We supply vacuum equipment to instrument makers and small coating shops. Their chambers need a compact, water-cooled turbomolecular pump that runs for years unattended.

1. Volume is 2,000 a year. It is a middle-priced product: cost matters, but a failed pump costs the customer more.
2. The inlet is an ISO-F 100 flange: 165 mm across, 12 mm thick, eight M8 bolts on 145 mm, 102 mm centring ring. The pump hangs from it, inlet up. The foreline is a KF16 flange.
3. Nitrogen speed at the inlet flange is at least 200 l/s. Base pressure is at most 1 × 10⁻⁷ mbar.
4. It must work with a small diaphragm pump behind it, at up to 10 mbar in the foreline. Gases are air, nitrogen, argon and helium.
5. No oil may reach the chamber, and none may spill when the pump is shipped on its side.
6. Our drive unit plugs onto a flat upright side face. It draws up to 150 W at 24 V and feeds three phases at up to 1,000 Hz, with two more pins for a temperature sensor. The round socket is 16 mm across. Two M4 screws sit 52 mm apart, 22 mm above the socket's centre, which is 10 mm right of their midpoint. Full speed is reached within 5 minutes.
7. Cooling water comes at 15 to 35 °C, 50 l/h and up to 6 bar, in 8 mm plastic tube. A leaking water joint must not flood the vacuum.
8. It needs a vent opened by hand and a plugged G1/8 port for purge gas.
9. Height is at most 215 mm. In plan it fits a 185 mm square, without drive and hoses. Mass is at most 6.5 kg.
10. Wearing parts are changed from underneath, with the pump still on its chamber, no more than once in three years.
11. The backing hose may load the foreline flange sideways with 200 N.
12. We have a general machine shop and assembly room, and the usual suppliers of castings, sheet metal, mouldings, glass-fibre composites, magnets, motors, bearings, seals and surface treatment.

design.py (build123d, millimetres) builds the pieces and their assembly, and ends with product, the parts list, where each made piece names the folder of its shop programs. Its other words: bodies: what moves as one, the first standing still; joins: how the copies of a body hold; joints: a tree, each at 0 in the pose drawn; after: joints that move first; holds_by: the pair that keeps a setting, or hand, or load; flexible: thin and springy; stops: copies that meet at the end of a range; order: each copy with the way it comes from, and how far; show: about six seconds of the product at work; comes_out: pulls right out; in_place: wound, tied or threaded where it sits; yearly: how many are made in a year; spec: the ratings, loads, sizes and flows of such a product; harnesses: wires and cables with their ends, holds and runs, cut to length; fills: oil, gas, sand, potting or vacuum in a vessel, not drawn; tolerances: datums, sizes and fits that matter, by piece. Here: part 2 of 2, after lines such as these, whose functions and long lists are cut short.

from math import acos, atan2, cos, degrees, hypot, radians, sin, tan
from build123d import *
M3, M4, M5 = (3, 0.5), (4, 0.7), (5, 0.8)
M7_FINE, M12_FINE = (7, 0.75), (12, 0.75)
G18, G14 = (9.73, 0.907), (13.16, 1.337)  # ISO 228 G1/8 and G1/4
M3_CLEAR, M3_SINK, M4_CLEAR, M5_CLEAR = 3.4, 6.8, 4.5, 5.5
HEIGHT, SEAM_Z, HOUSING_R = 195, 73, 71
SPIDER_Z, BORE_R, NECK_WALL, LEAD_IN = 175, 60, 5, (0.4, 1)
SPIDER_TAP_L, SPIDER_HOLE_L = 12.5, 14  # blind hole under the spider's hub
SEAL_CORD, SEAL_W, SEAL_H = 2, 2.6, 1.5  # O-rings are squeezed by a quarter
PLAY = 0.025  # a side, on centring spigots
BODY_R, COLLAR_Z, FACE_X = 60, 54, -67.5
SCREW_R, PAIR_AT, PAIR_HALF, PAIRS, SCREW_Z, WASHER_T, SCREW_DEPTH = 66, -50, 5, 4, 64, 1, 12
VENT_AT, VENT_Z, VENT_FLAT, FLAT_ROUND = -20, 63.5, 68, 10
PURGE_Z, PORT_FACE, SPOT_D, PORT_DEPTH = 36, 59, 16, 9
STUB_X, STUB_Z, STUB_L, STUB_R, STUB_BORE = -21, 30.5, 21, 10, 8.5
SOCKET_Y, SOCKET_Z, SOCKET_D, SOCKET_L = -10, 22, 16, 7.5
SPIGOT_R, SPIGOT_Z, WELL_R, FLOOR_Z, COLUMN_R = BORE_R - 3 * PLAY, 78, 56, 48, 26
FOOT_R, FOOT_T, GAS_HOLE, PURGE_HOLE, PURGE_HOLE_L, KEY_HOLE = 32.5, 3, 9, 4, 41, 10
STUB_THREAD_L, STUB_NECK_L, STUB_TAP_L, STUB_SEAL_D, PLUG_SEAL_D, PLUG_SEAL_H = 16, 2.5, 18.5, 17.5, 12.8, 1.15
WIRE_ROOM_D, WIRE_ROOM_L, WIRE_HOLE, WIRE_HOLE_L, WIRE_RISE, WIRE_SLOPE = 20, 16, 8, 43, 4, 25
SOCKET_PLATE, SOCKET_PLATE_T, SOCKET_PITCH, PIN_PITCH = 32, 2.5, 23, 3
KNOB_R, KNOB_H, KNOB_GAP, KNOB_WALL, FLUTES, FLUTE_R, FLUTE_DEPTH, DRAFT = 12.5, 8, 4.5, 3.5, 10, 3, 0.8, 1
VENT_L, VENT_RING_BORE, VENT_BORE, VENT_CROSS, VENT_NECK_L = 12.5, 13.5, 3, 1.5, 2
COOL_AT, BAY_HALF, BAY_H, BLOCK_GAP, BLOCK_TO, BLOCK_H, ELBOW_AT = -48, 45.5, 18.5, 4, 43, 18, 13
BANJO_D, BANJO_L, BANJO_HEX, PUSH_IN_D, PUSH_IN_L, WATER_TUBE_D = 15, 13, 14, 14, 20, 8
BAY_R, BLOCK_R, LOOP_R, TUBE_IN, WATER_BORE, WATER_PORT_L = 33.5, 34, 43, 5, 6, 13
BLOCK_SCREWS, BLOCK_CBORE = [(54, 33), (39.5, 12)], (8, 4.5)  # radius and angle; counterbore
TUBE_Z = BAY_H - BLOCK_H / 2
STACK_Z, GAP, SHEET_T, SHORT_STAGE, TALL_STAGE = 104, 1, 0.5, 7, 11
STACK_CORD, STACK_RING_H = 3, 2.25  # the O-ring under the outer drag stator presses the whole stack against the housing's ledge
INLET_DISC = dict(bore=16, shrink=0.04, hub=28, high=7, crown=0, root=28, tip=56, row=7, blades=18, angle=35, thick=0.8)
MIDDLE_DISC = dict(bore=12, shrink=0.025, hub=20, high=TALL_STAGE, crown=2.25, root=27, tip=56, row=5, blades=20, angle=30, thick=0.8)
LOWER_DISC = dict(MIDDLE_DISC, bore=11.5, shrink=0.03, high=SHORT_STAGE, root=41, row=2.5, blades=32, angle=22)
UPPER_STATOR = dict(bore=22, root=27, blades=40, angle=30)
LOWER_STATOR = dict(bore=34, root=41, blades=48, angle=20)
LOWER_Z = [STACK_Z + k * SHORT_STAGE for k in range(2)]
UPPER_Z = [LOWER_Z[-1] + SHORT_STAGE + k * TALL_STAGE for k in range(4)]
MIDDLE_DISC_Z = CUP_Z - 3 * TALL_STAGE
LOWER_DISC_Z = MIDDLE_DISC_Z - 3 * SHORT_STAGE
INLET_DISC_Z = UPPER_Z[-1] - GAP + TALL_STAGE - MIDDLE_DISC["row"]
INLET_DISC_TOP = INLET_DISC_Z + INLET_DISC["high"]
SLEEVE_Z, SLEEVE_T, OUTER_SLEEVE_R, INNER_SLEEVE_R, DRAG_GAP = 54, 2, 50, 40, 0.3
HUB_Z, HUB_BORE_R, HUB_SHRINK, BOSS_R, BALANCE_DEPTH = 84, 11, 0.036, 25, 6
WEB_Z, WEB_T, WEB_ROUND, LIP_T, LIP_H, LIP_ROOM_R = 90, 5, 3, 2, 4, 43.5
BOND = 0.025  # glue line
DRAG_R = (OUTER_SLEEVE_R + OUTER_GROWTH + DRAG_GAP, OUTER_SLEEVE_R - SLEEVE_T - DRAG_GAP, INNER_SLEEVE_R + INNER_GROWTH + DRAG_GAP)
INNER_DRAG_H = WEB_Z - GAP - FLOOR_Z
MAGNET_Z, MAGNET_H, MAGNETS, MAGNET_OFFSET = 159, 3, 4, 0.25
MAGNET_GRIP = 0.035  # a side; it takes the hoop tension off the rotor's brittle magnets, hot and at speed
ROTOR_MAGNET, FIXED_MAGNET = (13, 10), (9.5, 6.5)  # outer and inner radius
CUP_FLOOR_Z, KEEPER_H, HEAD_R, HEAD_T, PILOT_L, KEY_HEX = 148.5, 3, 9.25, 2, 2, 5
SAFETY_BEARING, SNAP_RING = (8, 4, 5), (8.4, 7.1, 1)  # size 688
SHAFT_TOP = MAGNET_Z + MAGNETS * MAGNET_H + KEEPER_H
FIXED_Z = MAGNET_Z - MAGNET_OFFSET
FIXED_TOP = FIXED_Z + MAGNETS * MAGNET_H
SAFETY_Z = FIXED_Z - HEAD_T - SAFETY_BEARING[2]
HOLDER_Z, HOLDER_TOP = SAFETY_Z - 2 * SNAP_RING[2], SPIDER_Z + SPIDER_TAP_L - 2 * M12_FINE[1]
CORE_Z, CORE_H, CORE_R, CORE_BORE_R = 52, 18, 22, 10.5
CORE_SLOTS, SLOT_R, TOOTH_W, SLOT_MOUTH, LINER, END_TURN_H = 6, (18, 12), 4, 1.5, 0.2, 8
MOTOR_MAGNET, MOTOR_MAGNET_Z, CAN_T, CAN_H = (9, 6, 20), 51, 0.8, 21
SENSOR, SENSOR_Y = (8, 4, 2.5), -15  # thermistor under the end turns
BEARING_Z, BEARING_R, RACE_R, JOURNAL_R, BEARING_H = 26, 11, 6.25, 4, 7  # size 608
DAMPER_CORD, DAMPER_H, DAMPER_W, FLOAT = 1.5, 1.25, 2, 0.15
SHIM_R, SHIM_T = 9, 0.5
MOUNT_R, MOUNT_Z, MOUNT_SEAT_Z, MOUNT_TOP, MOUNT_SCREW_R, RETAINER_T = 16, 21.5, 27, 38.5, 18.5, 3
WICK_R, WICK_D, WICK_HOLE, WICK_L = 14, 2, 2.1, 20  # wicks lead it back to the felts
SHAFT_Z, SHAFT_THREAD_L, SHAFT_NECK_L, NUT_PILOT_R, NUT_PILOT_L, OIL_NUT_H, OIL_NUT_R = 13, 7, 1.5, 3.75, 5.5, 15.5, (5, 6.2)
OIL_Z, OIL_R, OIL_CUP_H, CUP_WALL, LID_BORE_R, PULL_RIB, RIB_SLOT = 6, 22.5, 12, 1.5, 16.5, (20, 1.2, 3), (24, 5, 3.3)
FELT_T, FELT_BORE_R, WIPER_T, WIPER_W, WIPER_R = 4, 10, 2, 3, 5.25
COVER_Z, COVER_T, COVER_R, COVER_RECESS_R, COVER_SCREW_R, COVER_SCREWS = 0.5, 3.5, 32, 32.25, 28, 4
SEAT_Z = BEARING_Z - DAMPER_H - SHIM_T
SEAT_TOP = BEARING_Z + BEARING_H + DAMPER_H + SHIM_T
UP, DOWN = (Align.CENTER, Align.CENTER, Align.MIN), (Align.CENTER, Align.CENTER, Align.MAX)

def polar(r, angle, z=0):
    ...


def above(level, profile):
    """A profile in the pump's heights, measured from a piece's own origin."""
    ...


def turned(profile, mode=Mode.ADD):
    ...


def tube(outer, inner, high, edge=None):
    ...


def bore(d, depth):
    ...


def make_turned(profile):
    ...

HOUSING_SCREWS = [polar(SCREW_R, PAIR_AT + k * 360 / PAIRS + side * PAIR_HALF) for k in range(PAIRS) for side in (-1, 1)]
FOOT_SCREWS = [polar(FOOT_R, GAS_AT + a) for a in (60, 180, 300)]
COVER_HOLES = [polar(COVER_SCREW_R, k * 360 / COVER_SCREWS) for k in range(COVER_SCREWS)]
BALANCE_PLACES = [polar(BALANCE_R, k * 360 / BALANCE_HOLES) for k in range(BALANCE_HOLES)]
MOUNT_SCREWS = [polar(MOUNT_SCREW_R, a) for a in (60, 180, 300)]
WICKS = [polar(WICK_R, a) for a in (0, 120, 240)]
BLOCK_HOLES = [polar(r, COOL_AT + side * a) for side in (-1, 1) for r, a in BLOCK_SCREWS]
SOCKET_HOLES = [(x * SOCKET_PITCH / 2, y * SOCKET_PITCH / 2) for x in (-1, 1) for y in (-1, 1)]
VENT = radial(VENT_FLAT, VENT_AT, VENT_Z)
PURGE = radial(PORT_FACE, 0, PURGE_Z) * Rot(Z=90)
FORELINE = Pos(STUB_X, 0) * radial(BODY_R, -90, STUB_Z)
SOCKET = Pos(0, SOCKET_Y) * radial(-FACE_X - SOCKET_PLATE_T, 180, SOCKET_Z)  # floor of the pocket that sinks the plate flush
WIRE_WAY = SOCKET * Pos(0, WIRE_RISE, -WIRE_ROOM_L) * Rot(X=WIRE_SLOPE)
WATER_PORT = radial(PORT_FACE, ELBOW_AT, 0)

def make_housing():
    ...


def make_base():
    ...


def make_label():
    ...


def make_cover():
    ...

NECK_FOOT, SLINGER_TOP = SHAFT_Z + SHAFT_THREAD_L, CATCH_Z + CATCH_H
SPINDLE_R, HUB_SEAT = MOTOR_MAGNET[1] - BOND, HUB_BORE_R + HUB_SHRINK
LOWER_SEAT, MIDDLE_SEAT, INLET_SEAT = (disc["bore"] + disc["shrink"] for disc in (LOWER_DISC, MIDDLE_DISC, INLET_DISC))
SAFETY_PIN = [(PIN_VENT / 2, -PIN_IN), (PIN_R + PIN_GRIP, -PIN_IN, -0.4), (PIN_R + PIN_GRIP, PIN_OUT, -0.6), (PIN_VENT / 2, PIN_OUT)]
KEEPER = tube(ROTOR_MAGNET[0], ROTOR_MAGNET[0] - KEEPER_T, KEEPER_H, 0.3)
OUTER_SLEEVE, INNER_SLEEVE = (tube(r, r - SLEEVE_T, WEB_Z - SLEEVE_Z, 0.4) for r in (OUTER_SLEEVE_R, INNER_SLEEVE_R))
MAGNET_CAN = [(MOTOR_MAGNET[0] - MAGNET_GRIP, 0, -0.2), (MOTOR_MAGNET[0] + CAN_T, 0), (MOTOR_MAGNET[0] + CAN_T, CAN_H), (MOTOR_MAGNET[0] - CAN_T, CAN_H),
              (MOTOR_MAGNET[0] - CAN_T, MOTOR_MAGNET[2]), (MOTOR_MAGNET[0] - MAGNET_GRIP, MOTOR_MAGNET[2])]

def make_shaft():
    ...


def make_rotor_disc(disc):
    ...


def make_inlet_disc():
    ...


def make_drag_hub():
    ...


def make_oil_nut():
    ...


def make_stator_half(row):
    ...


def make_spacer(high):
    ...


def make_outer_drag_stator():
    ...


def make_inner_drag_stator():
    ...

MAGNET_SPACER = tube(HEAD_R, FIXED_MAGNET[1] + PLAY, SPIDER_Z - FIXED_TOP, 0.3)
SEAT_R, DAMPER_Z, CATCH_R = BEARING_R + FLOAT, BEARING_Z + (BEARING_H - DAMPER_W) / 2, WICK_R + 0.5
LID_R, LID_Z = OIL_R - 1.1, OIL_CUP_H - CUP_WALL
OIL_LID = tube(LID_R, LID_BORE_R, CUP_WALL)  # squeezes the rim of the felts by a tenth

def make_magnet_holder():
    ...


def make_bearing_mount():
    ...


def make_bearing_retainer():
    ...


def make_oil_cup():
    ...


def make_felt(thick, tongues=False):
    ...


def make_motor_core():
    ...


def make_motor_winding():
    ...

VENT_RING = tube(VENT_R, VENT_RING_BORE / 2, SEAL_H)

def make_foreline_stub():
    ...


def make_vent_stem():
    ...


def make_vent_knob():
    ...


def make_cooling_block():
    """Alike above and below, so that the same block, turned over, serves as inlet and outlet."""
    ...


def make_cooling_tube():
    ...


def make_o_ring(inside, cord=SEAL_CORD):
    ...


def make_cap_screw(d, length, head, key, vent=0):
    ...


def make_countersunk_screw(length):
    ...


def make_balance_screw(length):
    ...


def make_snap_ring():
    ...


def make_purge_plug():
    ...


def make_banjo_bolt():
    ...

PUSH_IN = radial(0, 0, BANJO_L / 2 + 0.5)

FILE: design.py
def make_banjo_body():
    r = PUSH_IN_D / 2
    branch = make_turned([(0, 0), (r - 1.5, 0), (r - 1.5, 8), (r, 8, -0.8), (r, PUSH_IN_L - 2), (r - 0.4, PUSH_IN_L - 1.6),
                          (r, PUSH_IN_L - 1.2), (r, PUSH_IN_L, -0.4), (0, PUSH_IN_L)])
    with BuildPart() as body:
        with Locations(Pos(Z=BANJO_L / 2)):
            Box(BANJO_D, BANJO_D, BANJO_L)
            Sphere(9.7, mode=Mode.INTERSECT)
        add(PUSH_IN * branch)
        Hole(G18[0] / 2 + 0.05)
        with Locations(Pos(Z=BANJO_L - 2)):
            bore(BANJO_D - 2.5, BANJO_L - 4)
        with Locations(PUSH_IN * Pos(Z=PUSH_IN_L)):
            bore(WATER_TUBE_D + 2, 4)
            bore(WATER_TUBE_D, PUSH_IN_L - 8)
            bore(WATER_BORE, PUSH_IN_L)
            with Locations(Pos(Z=-2.5)):
                bore(WATER_TUBE_D + 3, 1.5)
    return body.part


RELEASE_RING = [(WATER_TUBE_D / 2, -4), (WATER_TUBE_D / 2 + 1.5, -4, -0.5), (WATER_TUBE_D / 2 + 1.5, -2.5), (WATER_TUBE_D / 2 + 1, -2.5),
                (WATER_TUBE_D / 2 + 1, 1), (PUSH_IN_D / 2, 1), (PUSH_IN_D / 2, 3, 0.6), (WATER_TUBE_D / 2, 3, -0.5)]
PHASE_PINS = {"U": (-PIN_PITCH, 0), "V": (0, 0), "W": (PIN_PITCH, 0)}
SENSOR_PINS = {"T1": (-PIN_PITCH / 2, PIN_PITCH), "T2": (PIN_PITCH / 2, PIN_PITCH)}


def make_thermistor():
    with BuildPart() as sensor:
        Box(*SENSOR, align=DOWN)
        fillet(sensor.edges(), 0.8)
    return sensor.part


def make_feedthrough():
    with BuildPart() as socket:
        with BuildSketch():
            RectangleRounded(SOCKET_PLATE, SOCKET_PLATE, 4)
        extrude(amount=SOCKET_PLATE_T)
        with Locations(Pos(Z=SOCKET_PLATE_T)), Locations(*SOCKET_HOLES):
            CounterSinkHole(M3_CLEAR / 2, M3_SINK / 2, counter_sink_angle=90)
        turned(tube(SOCKET_D / 2, SOCKET_D / 2 - 1.5, SOCKET_L, 0.4))
        Cylinder(WIRE_ROOM_D / 2 - 0.1, 2, align=DOWN)
        with Locations(Pos(Z=-4)), Locations(*PHASE_PINS.values(), *SENSOR_PINS.values()):
            Cylinder(0.6, SOCKET_L + 3, align=UP)
    return socket.part


if __name__ == "__main__":
    lower_disc, middle_disc = make_rotor_disc(LOWER_DISC), make_rotor_disc(MIDDLE_DISC)
    lower_half, upper_half = make_stator_half(LOWER_STATOR), make_stator_half(UPPER_STATOR)
    short_spacer, tall_spacer = make_spacer(SHORT_STAGE), make_spacer(TALL_STAGE)
    rotor_magnet, fixed_magnet = make_turned(tube(*ROTOR_MAGNET, MAGNET_H, 0.3)), make_turned(tube(*FIXED_MAGNET, MAGNET_H, 0.3))
    damper, shim = make_o_ring(2 * (BEARING_R - DAMPER_CORD), DAMPER_CORD), make_turned(tube(BEARING_R, SHIM_R, SHIM_T))
    felt, wick, block = make_felt(FELT_T), make_turned(tube(WICK_D / 2, 0, WICK_L)), make_cooling_block()
    housing_screw, washer = make_cap_screw(5, 20, 8.5, 4), make_turned(tube(4.5, 2.65, WASHER_T))
    block_screw, foot_screw = make_cap_screw(4, 20, 7, 3), make_cap_screw(4, 10, 7, 3, vent=1)
    sunk_screw, mount_screw = make_countersunk_screw(10), make_countersunk_screw(16)
    banjo_bolt, banjo_body, release_ring = make_banjo_bolt(), make_banjo_body(), make_turned(RELEASE_RING)
    water_seal = make_turned(tube(SPOT_D / 2 - 0.1, G18[0] / 2 + 0.05, SEAL_H))
    flip = Rot(X=180)
    upper_holes = [Pos(p) * Pos(Z=INLET_DISC_TOP) for p in BALANCE_PLACES]
    lower_holes = [Pos(p) * Pos(Z=HUB_Z) * flip for p in BALANCE_PLACES]
    cooling = Pos(Z=TUBE_Z) * Rot(Z=COOL_AT)
    blocks = [cooling * flip, cooling]
    elbows = [place * WATER_PORT * Pos(Z=SEAL_H) for place in blocks]
    assembly = Compound(children=[
        Pos() * make_base(),  # Base-1
        Pos(Z=SEAM_Z) * make_housing(),  # Housing-1
        Pos(Z=SEAM_Z + SEAL_H / 2) * make_o_ring(2 * BORE_R),  # Housing seal-1
        *[Pos(p) * Pos(Z=SCREW_Z - WASHER_T) * washer for p in HOUSING_SCREWS],  # Housing washer
        *[Pos(p) * Pos(Z=SCREW_Z - WASHER_T) * flip * housing_screw for p in HOUSING_SCREWS],  # Housing screw
        Pos(Z=COLLAR_Z) * make_label(),  # Label band-1
        Pos(Z=SHAFT_Z) * make_shaft(),  # Shaft-1
        Pos(Z=INLET_DISC_Z) * make_inlet_disc(),  # Inlet rotor disc-1
        *[Pos(Z=MIDDLE_DISC_Z + k * TALL_STAGE) * middle_disc for k in range(3)],  # Middle rotor disc
        *[Pos(Z=LOWER_DISC_Z + k * SHORT_STAGE) * lower_disc for k in range(3)],  # Lower rotor disc
        Pos(Z=HUB_Z) * make_drag_hub(),  # Drag hub-1
        Pos(Z=SLEEVE_Z) * make_turned(OUTER_SLEEVE),  # Outer drag sleeve-1
        Pos(Z=SLEEVE_Z) * make_turned(INNER_SLEEVE),  # Inner drag sleeve-1
        *[hole * make_balance_screw(4) for hole in (upper_holes[0], lower_holes[6])],  # Balance screw
        upper_holes[4] * make_balance_screw(3),  # Short balance screw-1
        lower_holes[9] * make_balance_screw(5),  # Long balance screw-1
        Pos(Z=MOTOR_MAGNET_Z) * make_turned(tube(*MOTOR_MAGNET, 0.4)),  # Motor magnet-1
        Pos(Z=MOTOR_MAGNET_Z) * make_turned(MAGNET_CAN),  # Magnet sleeve-1
        Pos(Z=CUP_FLOOR_Z) * make_turned(SAFETY_PIN),  # Safety pin-1
        *[Pos(Z=MAGNET_Z + k * MAGNET_H) * rotor_magnet for k in range(MAGNETS)],  # Rotor magnet ring
        Pos(Z=SHAFT_TOP - KEEPER_H) * make_turned(KEEPER),  # Keeper ring-1
        Pos(Z=BEARING_Z - OIL_NUT_H) * make_oil_nut(),  # Oil nut-1
        *[Pos(Z=z) * Rot(Z=a) * lower_half for z in LOWER_Z for a in (0, 180)],  # Lower stator half
        *[Pos(Z=z) * Rot(Z=a) * upper_half for z in UPPER_Z for a in (0, 180)],  # Upper stator half
        *[Pos(Z=z) * short_spacer for z in (*LOWER_Z, UPPER_Z[-1])],  # Short spacer
        *[Pos(Z=z) * tall_spacer for z in UPPER_Z[:-1]],  # Tall spacer
        Pos(Z=SPIGOT_Z + STACK_RING_H / 2) * make_o_ring(2 * WELL_R, STACK_CORD),  # Stack ring-1
        Pos(Z=SLEEVE_Z) * make_outer_drag_stator(),  # Outer drag stator-1
        Pos(Z=FLOOR_Z) * make_inner_drag_stator(),  # Inner drag stator-1
        *[Pos(p) * Pos(Z=FLOOR_Z + FOOT_T) * foot_screw for p in FOOT_SCREWS],  # Vented screw
        Pos(Z=HOLDER_Z) * make_magnet_holder(),  # Magnet holder-1
        *[Pos(Z=FIXED_Z + k * MAGNET_H) * fixed_magnet for k in range(MAGNETS)],  # Fixed magnet ring
        Pos(Z=FIXED_TOP) * make_turned(MAGNET_SPACER),  # Magnet spacer-1
        Pos(Z=SAFETY_Z) * make_turned(tube(*SAFETY_BEARING, 0.2)),  # Safety bearing-1
        Pos(Z=SAFETY_Z - SNAP_RING[2]) * make_snap_ring(),  # Snap ring-1
        Pos(Z=BEARING_Z) * make_turned(tube(RACE_R, JOURNAL_R, BEARING_H, 0.3)),  # Bearing inner ring-1
        Pos(Z=BEARING_Z) * make_turned(tube(BEARING_R, RACE_R + 0.25, BEARING_H, 0.3)),  # Bearing outer ring-1
        *[Pos(Z=z) * damper for z in (BEARING_Z - DAMPER_H / 2, BEARING_Z + BEARING_H + DAMPER_H / 2)],  # Damping ring
        Pos(Z=BEARING_Z + BEARING_H / 2) * make_o_ring(2 * BEARING_R, DAMPER_CORD),  # Radial damping ring-1
        *[Pos(Z=z) * shim for z in (SEAT_Z, SEAT_TOP - SHIM_T)],  # Bearing shim
        Pos(Z=MOUNT_Z) * make_bearing_mount(),  # Bearing mount-1
        Pos(Z=MOUNT_Z) * make_bearing_retainer(),  # Bearing retainer-1
        *[Pos(p) * Pos(Z=MOUNT_Z - RETAINER_T + 0.04) * flip * mount_screw for p in MOUNT_SCREWS],  # Mount screw
        *[Pos(p) * Pos(Z=SLINGER_TOP - WICK_L) * wick for p in WICKS],  # Return wick
        Pos(Z=OIL_Z) * make_oil_cup(),  # Oil cup-1
        Pos(Z=OIL_Z + LID_Z) * make_turned(OIL_LID),  # Oil cup ring-1
        *[Pos(Z=OIL_Z + CUP_WALL + k * FELT_T) * felt for k in range(2)],  # Oil felt
        Pos(Z=OIL_Z + CUP_WALL + 2 * FELT_T) * make_felt(WIPER_T, tongues=True),  # Wiper felt-1
        Pos(Z=COVER_Z) * make_cover(),  # Bottom cover-1
        Pos(Z=COVER_Z + COVER_T + SEAL_H / 2) * make_o_ring(2 * OIL_R),  # Cover seal-1
        *[Pos(p) * Pos(Z=COVER_Z + 0.04) * flip * sunk_screw for p in COVER_HOLES],  # Cover screw
        Pos(Z=CORE_Z) * make_motor_core(),  # Motor core-1
        Pos(Z=CORE_Z) * make_motor_winding(),  # Motor winding-1
        Pos(0, SENSOR_Y, CORE_Z - END_TURN_H) * make_thermistor(),  # Thermistor-1
        SOCKET * make_feedthrough(),  # Feedthrough-1
        SOCKET * Pos(Z=-SEAL_H / 2) * make_o_ring(WIRE_ROOM_D),  # Feedthrough seal-1
        *[SOCKET * Pos(*p, SOCKET_PLATE_T - 0.04) * sunk_screw for p in SOCKET_HOLES],  # Feedthrough screw
        FORELINE * make_foreline_stub(),  # Foreline stub-1
        FORELINE * Pos(Z=-SEAL_H / 2) * make_o_ring(13),  # Foreline seal-1
        VENT * make_turned(VENT_RING),  # Vent ring-1
        VENT * Pos(Z=SEAL_H / 2) * make_o_ring(9),  # Vent seal-1
        VENT * Pos(Z=SEAL_H) * make_vent_stem(),  # Vent stem-1
        VENT * Pos(Z=SEAL_H + KNOB_GAP) * make_vent_knob(),  # Vent knob-1
        PURGE * make_purge_plug(),  # Purge plug-1
        PURGE * Pos(Z=-PLUG_SEAL_H / 2) * make_o_ring(9.5, 1.5),  # Purge seal-1
        cooling * make_cooling_tube(),  # Cooling tube-1
        *[place * block for place in blocks],  # Cooling block
        *[Pos(p) * Pos(Z=BAY_H - BLOCK_H + BLOCK_CBORE[1]) * flip * block_screw for p in BLOCK_HOLES],  # Block screw
        *[place * WATER_PORT * water_seal for place in blocks],  # Elbow seal
        *[place * banjo_body for place in elbows],  # Elbow body
        *[place * Rot(Z=30) * banjo_bolt for place in elbows],  # Elbow bolt
        *[place * PUSH_IN * Pos(Z=PUSH_IN_L) * release_ring for place in elbows],  # Elbow release ring
    ])


def copies(name, count):
    return [f"{name}-{k + 1}" for k in range(count)]


def put(names, way, travel):
    return {"put": [names] if isinstance(names, str) else names, "from": way, "travel": travel}


def made(folder, material, finish, **more):
    return {"folder": folder, "material": material, "finish": finish, **more}


def thread(size, male, z0, z1, place=Pos()):
    return {"male": male, "d": size[0], "pitch": size[1], "from": point(place, z0), "to": point(place, z1)}


def point(place, z=0, x=0, y=0):
    return list((place * Pos(x, y, z)).position)


def fits(**bands):
    """The round faces of a piece, each as (r, z), that are held to an ISO 286 band."""
    return {"features": [{"at": [0, 0, z], "d": 2 * r, "size": band} for band, faces in bands.items() for r, z in faces]}


def o_ring(size):
    return {"bought": f"ORING {size}", "material": "rubber FKM", "finish": "black rubber"}


def magnet(name, grams):
    return {"bought": name, "material": "magnet SmCo", "finish": "dark steel", "grams": grams}


def lead_hold(y):
    """The leads are drawn taut and fixed with vacuum epoxy in the outer mouth of the wire way, so that no slack reaches the shaft."""
    return {"by": "glue", "on": "Base-1", "at": point(WIRE_WAY, -6, 0, y), "along": list(WIRE_WAY.z_axis.direction)}


def stage(stator, k, spacer):
    """Two stator halves slide in between the rotor discs, and the spacer drops over them."""
    return [put(f"{stator}-{2 * k + 1}", [0, 1, 0], 80), put(f"{stator}-{2 * k + 2}", [0, -1, 0], 80), put(spacer, TOP, 80)]


ALU, STRONG_ALU, SHEET_ALU, STAINLESS = "aluminium 6061-T6", "aluminium 7075-T6", "aluminium 5052-H32", "stainless steel 304"
BEARING_STEEL = "stainless steel 440C"
ELBOW = "push-in banjo elbow G1/8 for 8 mm tube"
MAIN_BEARING = "high-speed hybrid ball bearing 608, 8x22x7, P4, open, silicon nitride balls, PEEK cage, 90,000 rpm in oil"
TOP, BELOW, LEFT, RIGHT, FRONT, SIDE = [0, 0, 1], [0, 0, -1], [-1, 0, 0], [1, 0, 0], [0, -1, 0], polar(1, VENT_AT)
DISCS = ["Inlet rotor disc-1", *copies("Middle rotor disc", 3)[::-1], *copies("Lower rotor disc", 3)[::-1], "Drag hub-1"]
UPPER_WEIGHTS, LOWER_WEIGHTS = ["Balance screw-1", "Short balance screw-1"], ["Balance screw-2", "Long balance screw-1"]
SERVICE_LOOP = [point(SOCKET, z, *polar(7, a)[:2]) for a, z in ((150, -13.5), (230, -13), (310, -12.5), (30, -12))]
WATER_ENDS = [point(Pos(Z=TUBE_Z) * Rot(Z=COOL_AT) * Rot(X=a) * WATER_PORT * Pos(Z=SEAL_H) * PUSH_IN, PUSH_IN_L - 6) for a in (180, 0)]

product = {
    "name": "Hybrid bearing turbomolecular pump DN 100",
    "yearly": 2000,
    "pieces": {
        "Base": made("base", ALU, "aluminium", threads=[
            thread(G18, False, 0, WELL_R - VENT_FLAT, VENT), thread(G14, False, -SEAL_H, -STUB_TAP_L, FORELINE)]),
        "Housing": made("housing", ALU, "aluminium", threads=[thread(M12_FINE, False, SPIDER_Z + PILOT_L + 0.5 - SEAM_Z, SPIDER_Z + SPIDER_TAP_L - SEAM_Z)]),
        "Label band": made("label_band", "PET", "#b5283f plastic", flexible=True),
        "Bottom cover": made("bottom_cover", ALU, "aluminium"),
        "Shaft": made("shaft", STRONG_ALU, "aluminium", threads=[thread(M7_FINE, True, 0, SHAFT_THREAD_L)]),
        "Inlet rotor disc": made("inlet_rotor_disc", STRONG_ALU, "aluminium"),
        "Middle rotor disc": made("middle_rotor_disc", STRONG_ALU, "aluminium"),
        "Lower rotor disc": made("lower_rotor_disc", STRONG_ALU, "aluminium"),
        "Drag hub": made("drag_hub", STRONG_ALU, "aluminium"),
        "Outer drag sleeve": made("outer_drag_sleeve", "filament-wound GRP", "black plastic"),
        "Inner drag sleeve": made("inner_drag_sleeve", "filament-wound GRP", "black plastic"),
        "Magnet sleeve": made("magnet_sleeve", "titanium grade 5", "titanium"),
        "Safety pin": made("safety_pin", "stainless steel 420", "stainless steel"),
        "Keeper ring": made("keeper_ring", STRONG_ALU, "aluminium"),
        "Oil nut": made("oil_nut", STAINLESS, "stainless steel", threads=[thread(M7_FINE, False, 0, OIL_NUT_H - NUT_PILOT_L)]),
        "Lower stator half": made("lower_stator_half", SHEET_ALU, "aluminium"),
        "Upper stator half": made("upper_stator_half", SHEET_ALU, "aluminium"),
        "Short spacer": made("short_spacer", ALU, "aluminium"),
        "Tall spacer": made("tall_spacer", ALU, "aluminium"),
        "Outer drag stator": made("outer_drag_stator", ALU, "aluminium"),
        "Inner drag stator": made("inner_drag_stator", ALU, "aluminium"),
        "Magnet holder": made("magnet_holder", STAINLESS, "stainless steel", threads=[
            thread(M12_FINE, True, SPIDER_Z + PILOT_L + 1.5 - HOLDER_Z, HOLDER_TOP - HOLDER_Z)]),
        "Magnet spacer": made("magnet_spacer", ALU, "aluminium"),
        "Bearing mount": made("bearing_mount", ALU, "aluminium"),
        "Bearing retainer": made("bearing_retainer", ALU, "aluminium"),
        "Oil cup": made("oil_cup", "PPS-GF40", "black plastic"),
        "Oil cup ring": made("oil_cup_ring", "PPS-GF40", "black plastic"),
        "Oil felt": made("oil_felt", "felt", "white felt"),
        "Wiper felt": made("wiper_felt", "felt", "white felt"),
        "Motor core": made("motor_core", "electrical steel NO20", "steel"),
        "Motor winding": made("motor_winding", "copper winding", "copper"),
        "Foreline stub": made("foreline_stub", ALU, "aluminium", threads=[thread(G14, True, -STUB_THREAD_L, -STUB_NECK_L)]),
        "Vent ring": made("vent_ring", STAINLESS, "stainless steel"),
        "Vent stem": made("vent_stem", STAINLESS, "stainless steel", threads=[thread(G18, True, -VENT_L, -VENT_NECK_L)]),
        "Vent knob": made("vent_knob", "PA6-GF30", "black plastic"),
        "Cooling block": made("cooling_block", "brass C360", "brass"),
        "Cooling tube": made("cooling_tube", "copper", "copper"),
        "Housing screw": {"bought": "ISO4762 M5x20", "finish": "stainless steel"},
        "Housing washer": {"bought": "washer ISO 7092 M5", "material": STAINLESS, "finish": "stainless steel", "grams": 0.3},
        "Block screw": {"bought": "ISO4762 M4x20", "finish": "stainless steel"},
        "Cover screw": {"bought": "ISO10642 M3x10", "finish": "stainless steel"},
        "Feedthrough screw": {"bought": "ISO10642 M3x10", "finish": "stainless steel"},
        "Mount screw": {"bought": "ISO10642 M3x16", "finish": "stainless steel"},
        "Short balance screw": {"bought": "ISO4026 M3x3", "finish": "stainless steel"},
        "Balance screw": {"bought": "ISO4026 M3x4", "finish": "stainless steel"},
        "Long balance screw": {"bought": "ISO4026 M3x5", "finish": "stainless steel"},
        "Vented screw": {"bought": "vented socket cap screw M4x10", "material": STAINLESS, "finish": "stainless steel", "grams": 2,
                         "threads": [thread(M4, True, 0, -10)]},
        "Housing seal": o_ring("120x2"),
        "Stack ring": o_ring("112x3"),
        "Damping ring": o_ring("19x1.5"),
        "Radial damping ring": o_ring("22x1.5"),
        "Cover seal": o_ring("45x2"),
        "Feedthrough seal": o_ring("20x2"),
        "Foreline seal": o_ring("13x2"),
        "Vent seal": o_ring("9x2"),
        "Purge seal": o_ring("9.5x1.5"),
        "Motor magnet": magnet("SmCo ring magnet 18 x 12 x 20, ground to h6, two poles across", 24),
        "Rotor magnet ring": magnet("SmCo ring magnet 26 x 20 x 3, ground to h6, axial", 5.5),
        "Fixed magnet ring": magnet("SmCo ring magnet 19 x 13 x 3, ground to H7, axial", 4),
        # A pair from 0.1 to 0.9 thick, 1 together, sets the rotor's height and so the magnets' offset; it is changed from below, with the housing on
        "Bearing shim": {"bought": "precision shim ring 18x22x0.5", "material": STAINLESS, "finish": "stainless steel", "grams": 0.5},
        "Return wick": {"bought": "porous sintered PE wick rod 2 x 20", "material": "UHMW-PE", "finish": "white plastic", "grams": 0.04},
        "Bearing inner ring": {"bought": MAIN_BEARING, "material": BEARING_STEEL, "finish": "steel", "grams": 3},
        "Bearing outer ring": {"bought": MAIN_BEARING, "material": BEARING_STEEL, "finish": "steel", "grams": 7},
        # Its inner ring turns only when the pin touches down
        "Safety bearing": {"bought": "full-complement hybrid ball bearing 688, 8x16x5, open, dry, for vacuum", "material": BEARING_STEEL, "finish": "steel", "grams": 3},
        "Snap ring": {"bought": "snap ring for bores SB 16", "material": "stainless spring steel 301", "finish": "stainless steel", "grams": 0.4, "flexible": True},
        "Thermistor": {"bought": "PTC thermistor 100 C with leads, DIN 44081", "material": "cast epoxy", "finish": "black plastic", "grams": 0.2},
        "Feedthrough": {"bought": "glass-sealed flange socket, 5 pins, 48 V 10 A", "material": STAINLESS, "finish": "stainless steel", "grams": 25},
        "Purge plug": {"bought": "hexagon screw plug G1/8", "material": STAINLESS, "finish": "stainless steel", "grams": 20,
                       "threads": [thread(G18, True, -1.5, -7)]},
        "Elbow bolt": {"bought": ELBOW, "material": "brass", "finish": "nickel", "grams": 12, "threads": [thread(G18, True, 0, -7.5)]},
        "Elbow body": {"bought": ELBOW, "material": "brass", "finish": "nickel", "grams": 17},
        "Elbow seal": {"bought": ELBOW, "material": "PA6", "finish": "black plastic", "grams": 0.2},
        "Elbow release ring": {"bought": ELBOW, "material": "acetal (POM)", "finish": "#8e9ba8 plastic", "grams": 0.5},
    },
    "bodies": {
        "frame": ["Base-1"],
        "rotor": ["Shaft-1", *DISCS, "Outer drag sleeve-1", "Inner drag sleeve-1", *UPPER_WEIGHTS, *LOWER_WEIGHTS, "Motor magnet-1", "Magnet sleeve-1",
                  "Safety pin-1", *copies("Rotor magnet ring", MAGNETS), "Keeper ring-1", "Oil nut-1", "Bearing inner ring-1"],
        "vent screw": ["Vent stem-1", "Vent knob-1"],
    },
    "joins": [
        *[[name, "Shaft-1", "press"] for name in (*DISCS, *copies("Rotor magnet ring", MAGNETS))],  # shrunk together, the inner piece chilled and the outer warmed
        *[[name, "Shaft-1", "press"] for name in ("Safety pin-1", "Keeper ring-1", "Bearing inner ring-1")],
        ["Outer drag sleeve-1", "Drag hub-1", "glue"], ["Inner drag sleeve-1", "Drag hub-1", "glue"],
        ["Motor magnet-1", "Shaft-1", "glue"], ["Magnet sleeve-1", "Motor magnet-1", "press"],
        ["Motor core-1", "Base-1", "glue"],  # heat-conducting epoxy
        ["Cooling tube-1", "Base-1", "glue"],  # bedded in soft heat-conducting silicone, from which it can be pulled
        ["Motor winding-1", "Motor core-1", "glue"], ["Thermistor-1", "Motor winding-1", "glue"],  # impregnating resin
        *[[name, "Inlet rotor disc-1", "glue"] for name in UPPER_WEIGHTS], *[[name, "Drag hub-1", "glue"] for name in LOWER_WEIGHTS],  # threads locked with vacuum epoxy
        ["Magnet holder-1", "Housing-1", "glue"], ["Foreline stub-1", "Base-1", "glue"],  # likewise
        ["Snap ring-1", "Magnet holder-1", "snap"], ["Vent knob-1", "Vent stem-1", "overmould"], ["Label band-1", "Base-1", "glue"],
        ["Oil cup ring-1", "Oil cup-1", "weld"],  # ultrasonic
        *[["Cooling tube-1", name, "solder"] for name in copies("Cooling block", 2)],
    ],
    "joints": [
        {"name": "rotor", "type": "hinge", "on": "frame", "moves": "rotor", "at": [0, 0, BEARING_Z + BEARING_H / 2], "axis": BELOW},
        # Shut, it is held by its seal and by being tightened on the ring; beyond half a turn, by thread friction alone
        {"name": "vent", "type": "screw", "on": "frame", "moves": "vent screw", "at": point(VENT), "axis": SIDE, "pitch": G18[1],
         "range": [0, 4500], "comes_out": True, "holds_by": ["Vent seal-1", "Vent stem-1"]},
    ],
    "stops": [{"joint": "vent", "at": 0, "between": ["Vent stem-1", "Vent ring-1"]}],
    "harnesses": [{
        "name": "Motor leads", "after": "@motor",
        "ends": {"motor": {"on": "Motor winding-1", "by": "lead", "at": [-SLOT_R[1], SOCKET_Y, CORE_Z - END_TURN_H],
                           "out": [-1, 0, -1], "row": [0, 1, 0], "pitch": 1.8},
                 "socket": {"on": "Feedthrough-1", "by": "solder", "at": point(SOCKET, -4), "out": [1, 0, 0], "row": [0, 1, 0], "pitch": PIN_PITCH}},
        "holds": {"mouth": lead_hold(1.2)},
        "runs": [["motor", 37, point(WIRE_WAY, -32), "mouth", 55, *SERVICE_LOOP, "socket"]],
        "wires": [[phase, f"motor.{k + 1}", f"socket.{k + 1}", f"AWG20 PTFE {colour}", 6] for k, (phase, colour) in enumerate(zip(PHASE_PINS, ("red", "white", "black")))],
    }, {
        "name": "Thermistor leads", "after": "@motor",
        "ends": {"sensor": {"on": "Thermistor-1", "by": "lead", "at": [-SENSOR[0] / 2, SENSOR_Y, CORE_Z - END_TURN_H - SENSOR[2] / 2],
                            "out": [-1, 0, -0.5], "row": [0, 1, 0], "pitch": 1.2},
                 "socket": {"on": "Feedthrough-1", "by": "solder", "at": point(SOCKET, -4, 0, PIN_PITCH), "out": [1, 0, 0], "row": [0, 1, 0], "pitch": PIN_PITCH}},
        "holds": {"mouth": lead_hold(-2.5)},
        "runs": [["sensor", 48, point(WIRE_WAY, -34, 0, -2), "mouth", 55, *SERVICE_LOOP[::-1], "socket"]],
        "wires": [[net, f"sensor.{k + 1}", f"socket.{k + 1}", "AWG26 PTFE blue", 0.002] for k, net in enumerate(SENSOR_PINS)],
    }],
    "tolerances": {
        # Shrink and press fits of the rotor
        "Shaft": fits(js6=above(SHAFT_Z, [(HUB_SEAT, WEB_Z), (LOWER_SEAT, LOWER_Z[1]), (MIDDLE_SEAT, UPPER_Z[1]), (INLET_SEAT, MAGNET_Z)]),
                      JS6=[(ROTOR_MAGNET[0] - MAGNET_GRIP, INLET_DISC_TOP - SHAFT_Z)]),
        **{f"{name} rotor disc": fits(JS6=[(disc["bore"], disc["high"] / 2)])
           for name, disc in (("Inlet", INLET_DISC), ("Middle", MIDDLE_DISC), ("Lower", LOWER_DISC))},
        "Drag hub": fits(JS6=[(HUB_BORE_R, LIP_H)], JS7=[(OUTER_SLEEVE_R + BOND, LIP_H), (INNER_SLEEVE_R + BOND, LIP_H)]),
        "Keeper ring": fits(js6=[(ROTOR_MAGNET[0], KEEPER_H / 2)]),
        "Magnet sleeve": fits(JS6=[(MOTOR_MAGNET[0] - MAGNET_GRIP, CAN_H / 2)]),
        # The faces of the drag gaps, and the pilots that centre them
        "Outer drag sleeve": fits(js7=[(OUTER_SLEEVE_R, LIP_H)], JS7=[(OUTER_SLEEVE_R - SLEEVE_T, LIP_H)]),
        "Inner drag sleeve": fits(js7=[(INNER_SLEEVE_R, LIP_H)]),
        "Outer drag stator": fits(js7=[(WELL_R - PLAY, SPIGOT_Z - SLEEVE_Z)], JS7=[(DRAG_R[0], SEAM_Z - SLEEVE_Z)]),
        "Inner drag stator": fits(js7=[(DRAG_R[1], INNER_DRAG_H / 2)], JS7=[(DRAG_R[2], INNER_DRAG_H / 2), (COLUMN_R + PLAY, FOOT_T / 2)]),
        "Bearing mount": fits(js7=[(MOUNT_R - PLAY, SEAT_TOP - MOUNT_Z)], JS7=[(SEAT_R, BEARING_Z - MOUNT_Z)]),
        "Base": fits(js7=[(SPIGOT_R, SEAM_Z + SEAL_H), (COLUMN_R, SEAM_Z)], JS7=[(WELL_R, SEAM_Z), (MOUNT_R, SEAT_TOP)]),
    },
    "fills": [{"in": "Oil cup-1", "of": "ester oil", "litres": 0.005}],  # all of it in the pores of the felts
    "order": [
        {"put": ["Base-1"]},
        {"group": "motor", "steps": [{"put": ["Motor core-1"]}, {"put": ["Motor winding-1"], "in_place": "wound"}, put("Thermistor-1", BELOW, 10)]},
        put("@motor", TOP, 40),
        put("Feedthrough seal-1", LEFT, 10), put("Feedthrough-1", LEFT, 15), put(copies("Feedthrough screw", 4), LEFT, 20),
        put("Inner drag stator-1", TOP, 40), put(copies("Vented screw", 3), TOP, 55),
        {"group": "outer drag stator", "steps": [{"put": ["Outer drag stator-1"]}, put("Stack ring-1", BELOW, 35)]}, put("@outer drag stator", TOP, 45),
        {"group": "motor magnet", "steps": [{"put": ["Motor magnet-1"]}, put("Magnet sleeve-1", TOP, 25)]},
        {"group": "rotor", "steps": [
            # The magnet rings go in before the inlet disc closes the cup round them
            {"put": ["Shaft-1"]}, *[put(name, TOP, 20) for name in copies("Rotor magnet ring", MAGNETS)],
            *[put(name, BELOW, 160) for name in DISCS], put("Safety pin-1", TOP, 40), put("Keeper ring-1", TOP, 10),
            put("Inner drag sleeve-1", BELOW, 85), put("Outer drag sleeve-1", BELOW, 85), put("@motor magnet", BELOW, 60),
            # The rotor is balanced as a whole, which decides the holes that take a screw
            put(UPPER_WEIGHTS, TOP, 20), put(LOWER_WEIGHTS, BELOW, 80)]},
        put("@rotor", TOP, 100),
        {"group": "bearing", "steps": [
            {"put": ["Bearing mount-1"]}, *[put(name, BELOW, 20) for name in ("Bearing shim-2", "Damping ring-2", "Radial damping ring-1")],
            put(["Bearing inner ring-1", "Bearing outer ring-1"], BELOW, 20),
            *[put(name, BELOW, 10) for name in ("Damping ring-1", "Bearing shim-1", "Bearing retainer-1")]]},
        put("@bearing", BELOW, 45), put(copies("Mount screw", 3), BELOW, 40), put("Oil nut-1", BELOW, 30),
        *[step for k, spacer in enumerate(copies("Short spacer", 2)) for step in stage("Lower stator half", k, spacer)],
        *[step for k, spacer in enumerate([*copies("Tall spacer", 3), "Short spacer-3"]) for step in stage("Upper stator half", k, spacer)],
        put("Housing seal-1", TOP, 105),
        {"group": "magnet bearing", "steps": [
            {"put": ["Magnet holder-1"]}, put("Safety bearing-1", BELOW, 10), put("Snap ring-1", BELOW, 10),
            *[put(name, TOP, 35) for name in (*copies("Fixed magnet ring", MAGNETS), "Magnet spacer-1")]]},
        {"group": "housing", "steps": [{"put": ["Housing-1"]}, put("@magnet bearing", BELOW, 125)]},
        put("@housing", TOP, 110), put(copies("Housing washer", 8), BELOW, 70), put(copies("Housing screw", 8), BELOW, 90),
        {"group": "oil cartridge", "steps": [{"put": ["Oil cup-1"]}, *[put(name, TOP, 15) for name in (*copies("Oil felt", 2), "Wiper felt-1", "Oil cup ring-1")]]},
        put(copies("Return wick", 3), BELOW, 45), put("@oil cartridge", BELOW, 25), put("Cover seal-1", BELOW, 10), put("Bottom cover-1", BELOW, 10),
        put(copies("Cover screw", COVER_SCREWS), BELOW, 15),
        put("Label band-1", RIGHT, 150),
        put("Foreline seal-1", FRONT, 15), put("Foreline stub-1", FRONT, 25), put("Purge seal-1", RIGHT, 15), put("Purge plug-1", RIGHT, 25),
        {"group": "vent screw", "steps": [{"put": ["Vent stem-1"]}, put("Vent knob-1", SIDE, 15)]},  # the knob is moulded on
        put("Vent ring-1", SIDE, 10), put("Vent seal-1", SIDE, 10), put("@vent screw", SIDE, 20),
        {"group": "cooling", "steps": [
            {"put": ["Cooling tube-1"]}, put("Cooling block-1", polar(1, COOL_AT + 90 - BLOCK_TO), 60),
            {"put": ["Cooling block-2"], "path": [polar(TUBE_IN + 0.2, COOL_AT - 90 + BLOCK_TO), [0, 0, 25]]}]},
        put("@cooling", BELOW, 25), put(copies("Block screw", 4), BELOW, 30),
        *[put([f"Elbow {part}-{k}" for part in ("bolt", "body", "seal", "release ring")], polar(1, COOL_AT + side * ELBOW_AT), 25)
          for k, side in ((1, -1), (2, 1))],
    ],
    "show": [{"move": {"rotor": 1440}, "seconds": 4, "steady": True}, {"move": {"vent": 720}, "seconds": 1}, {"move": {"vent": 0}, "seconds": 1}],
    "spec": {
        # Volts and watts feed the drive unit; only the inlet flange is baked; bar and wetted are the cooling water's. There is no heater
        "size": [None, None, HEIGHT], "grams": 5500, "rpm": 60000, "volts": 24, "watts": 150, "mbar": 1e-7, "bake_c": 100, "bar": 6,
        "loads": [{"on": "Housing-1", "newtons": 500, "way": BELOW}, {"on": "Foreline stub-1", "newtons": 200, "way": BELOW, "at": point(FORELINE, STUB_L)},
                  {"in": "Cooling tube-1", "bar": 6}],
        "mates": [["Housing-1", "ISO-F100 flange", [0, 0, HEIGHT], TOP], ["Foreline stub-1", "KF16 flange", point(FORELINE, STUB_L), FRONT],
                  ["Base-1", "G1/8", point(VENT), SIDE], ["Base-1", "G1/8", point(PURGE), RIGHT], ["Cooling block-1", "G1/8"], ["Cooling block-2", "G1/8"]],
        "vacuum": ["Housing-1", "Base-1", "Bottom cover-1", "Foreline stub-1", "Feedthrough-1", "Purge plug-1", "Vent stem-1"],
        "wetted": ["Cooling tube-1", *copies("Cooling block", 2), *copies("Elbow bolt", 2), *copies("Elbow body", 2), *copies("Elbow seal", 2)],
        "flows": [
            {"of": "air", "in": [30, 0, SPIDER_Z + 5], "out": point(FORELINE, STUB_L)},
            {"of": "water", "bar": 6, "in": WATER_ENDS[0], "out": WATER_ENDS[1], "bore": 4},
        ],
    },
}
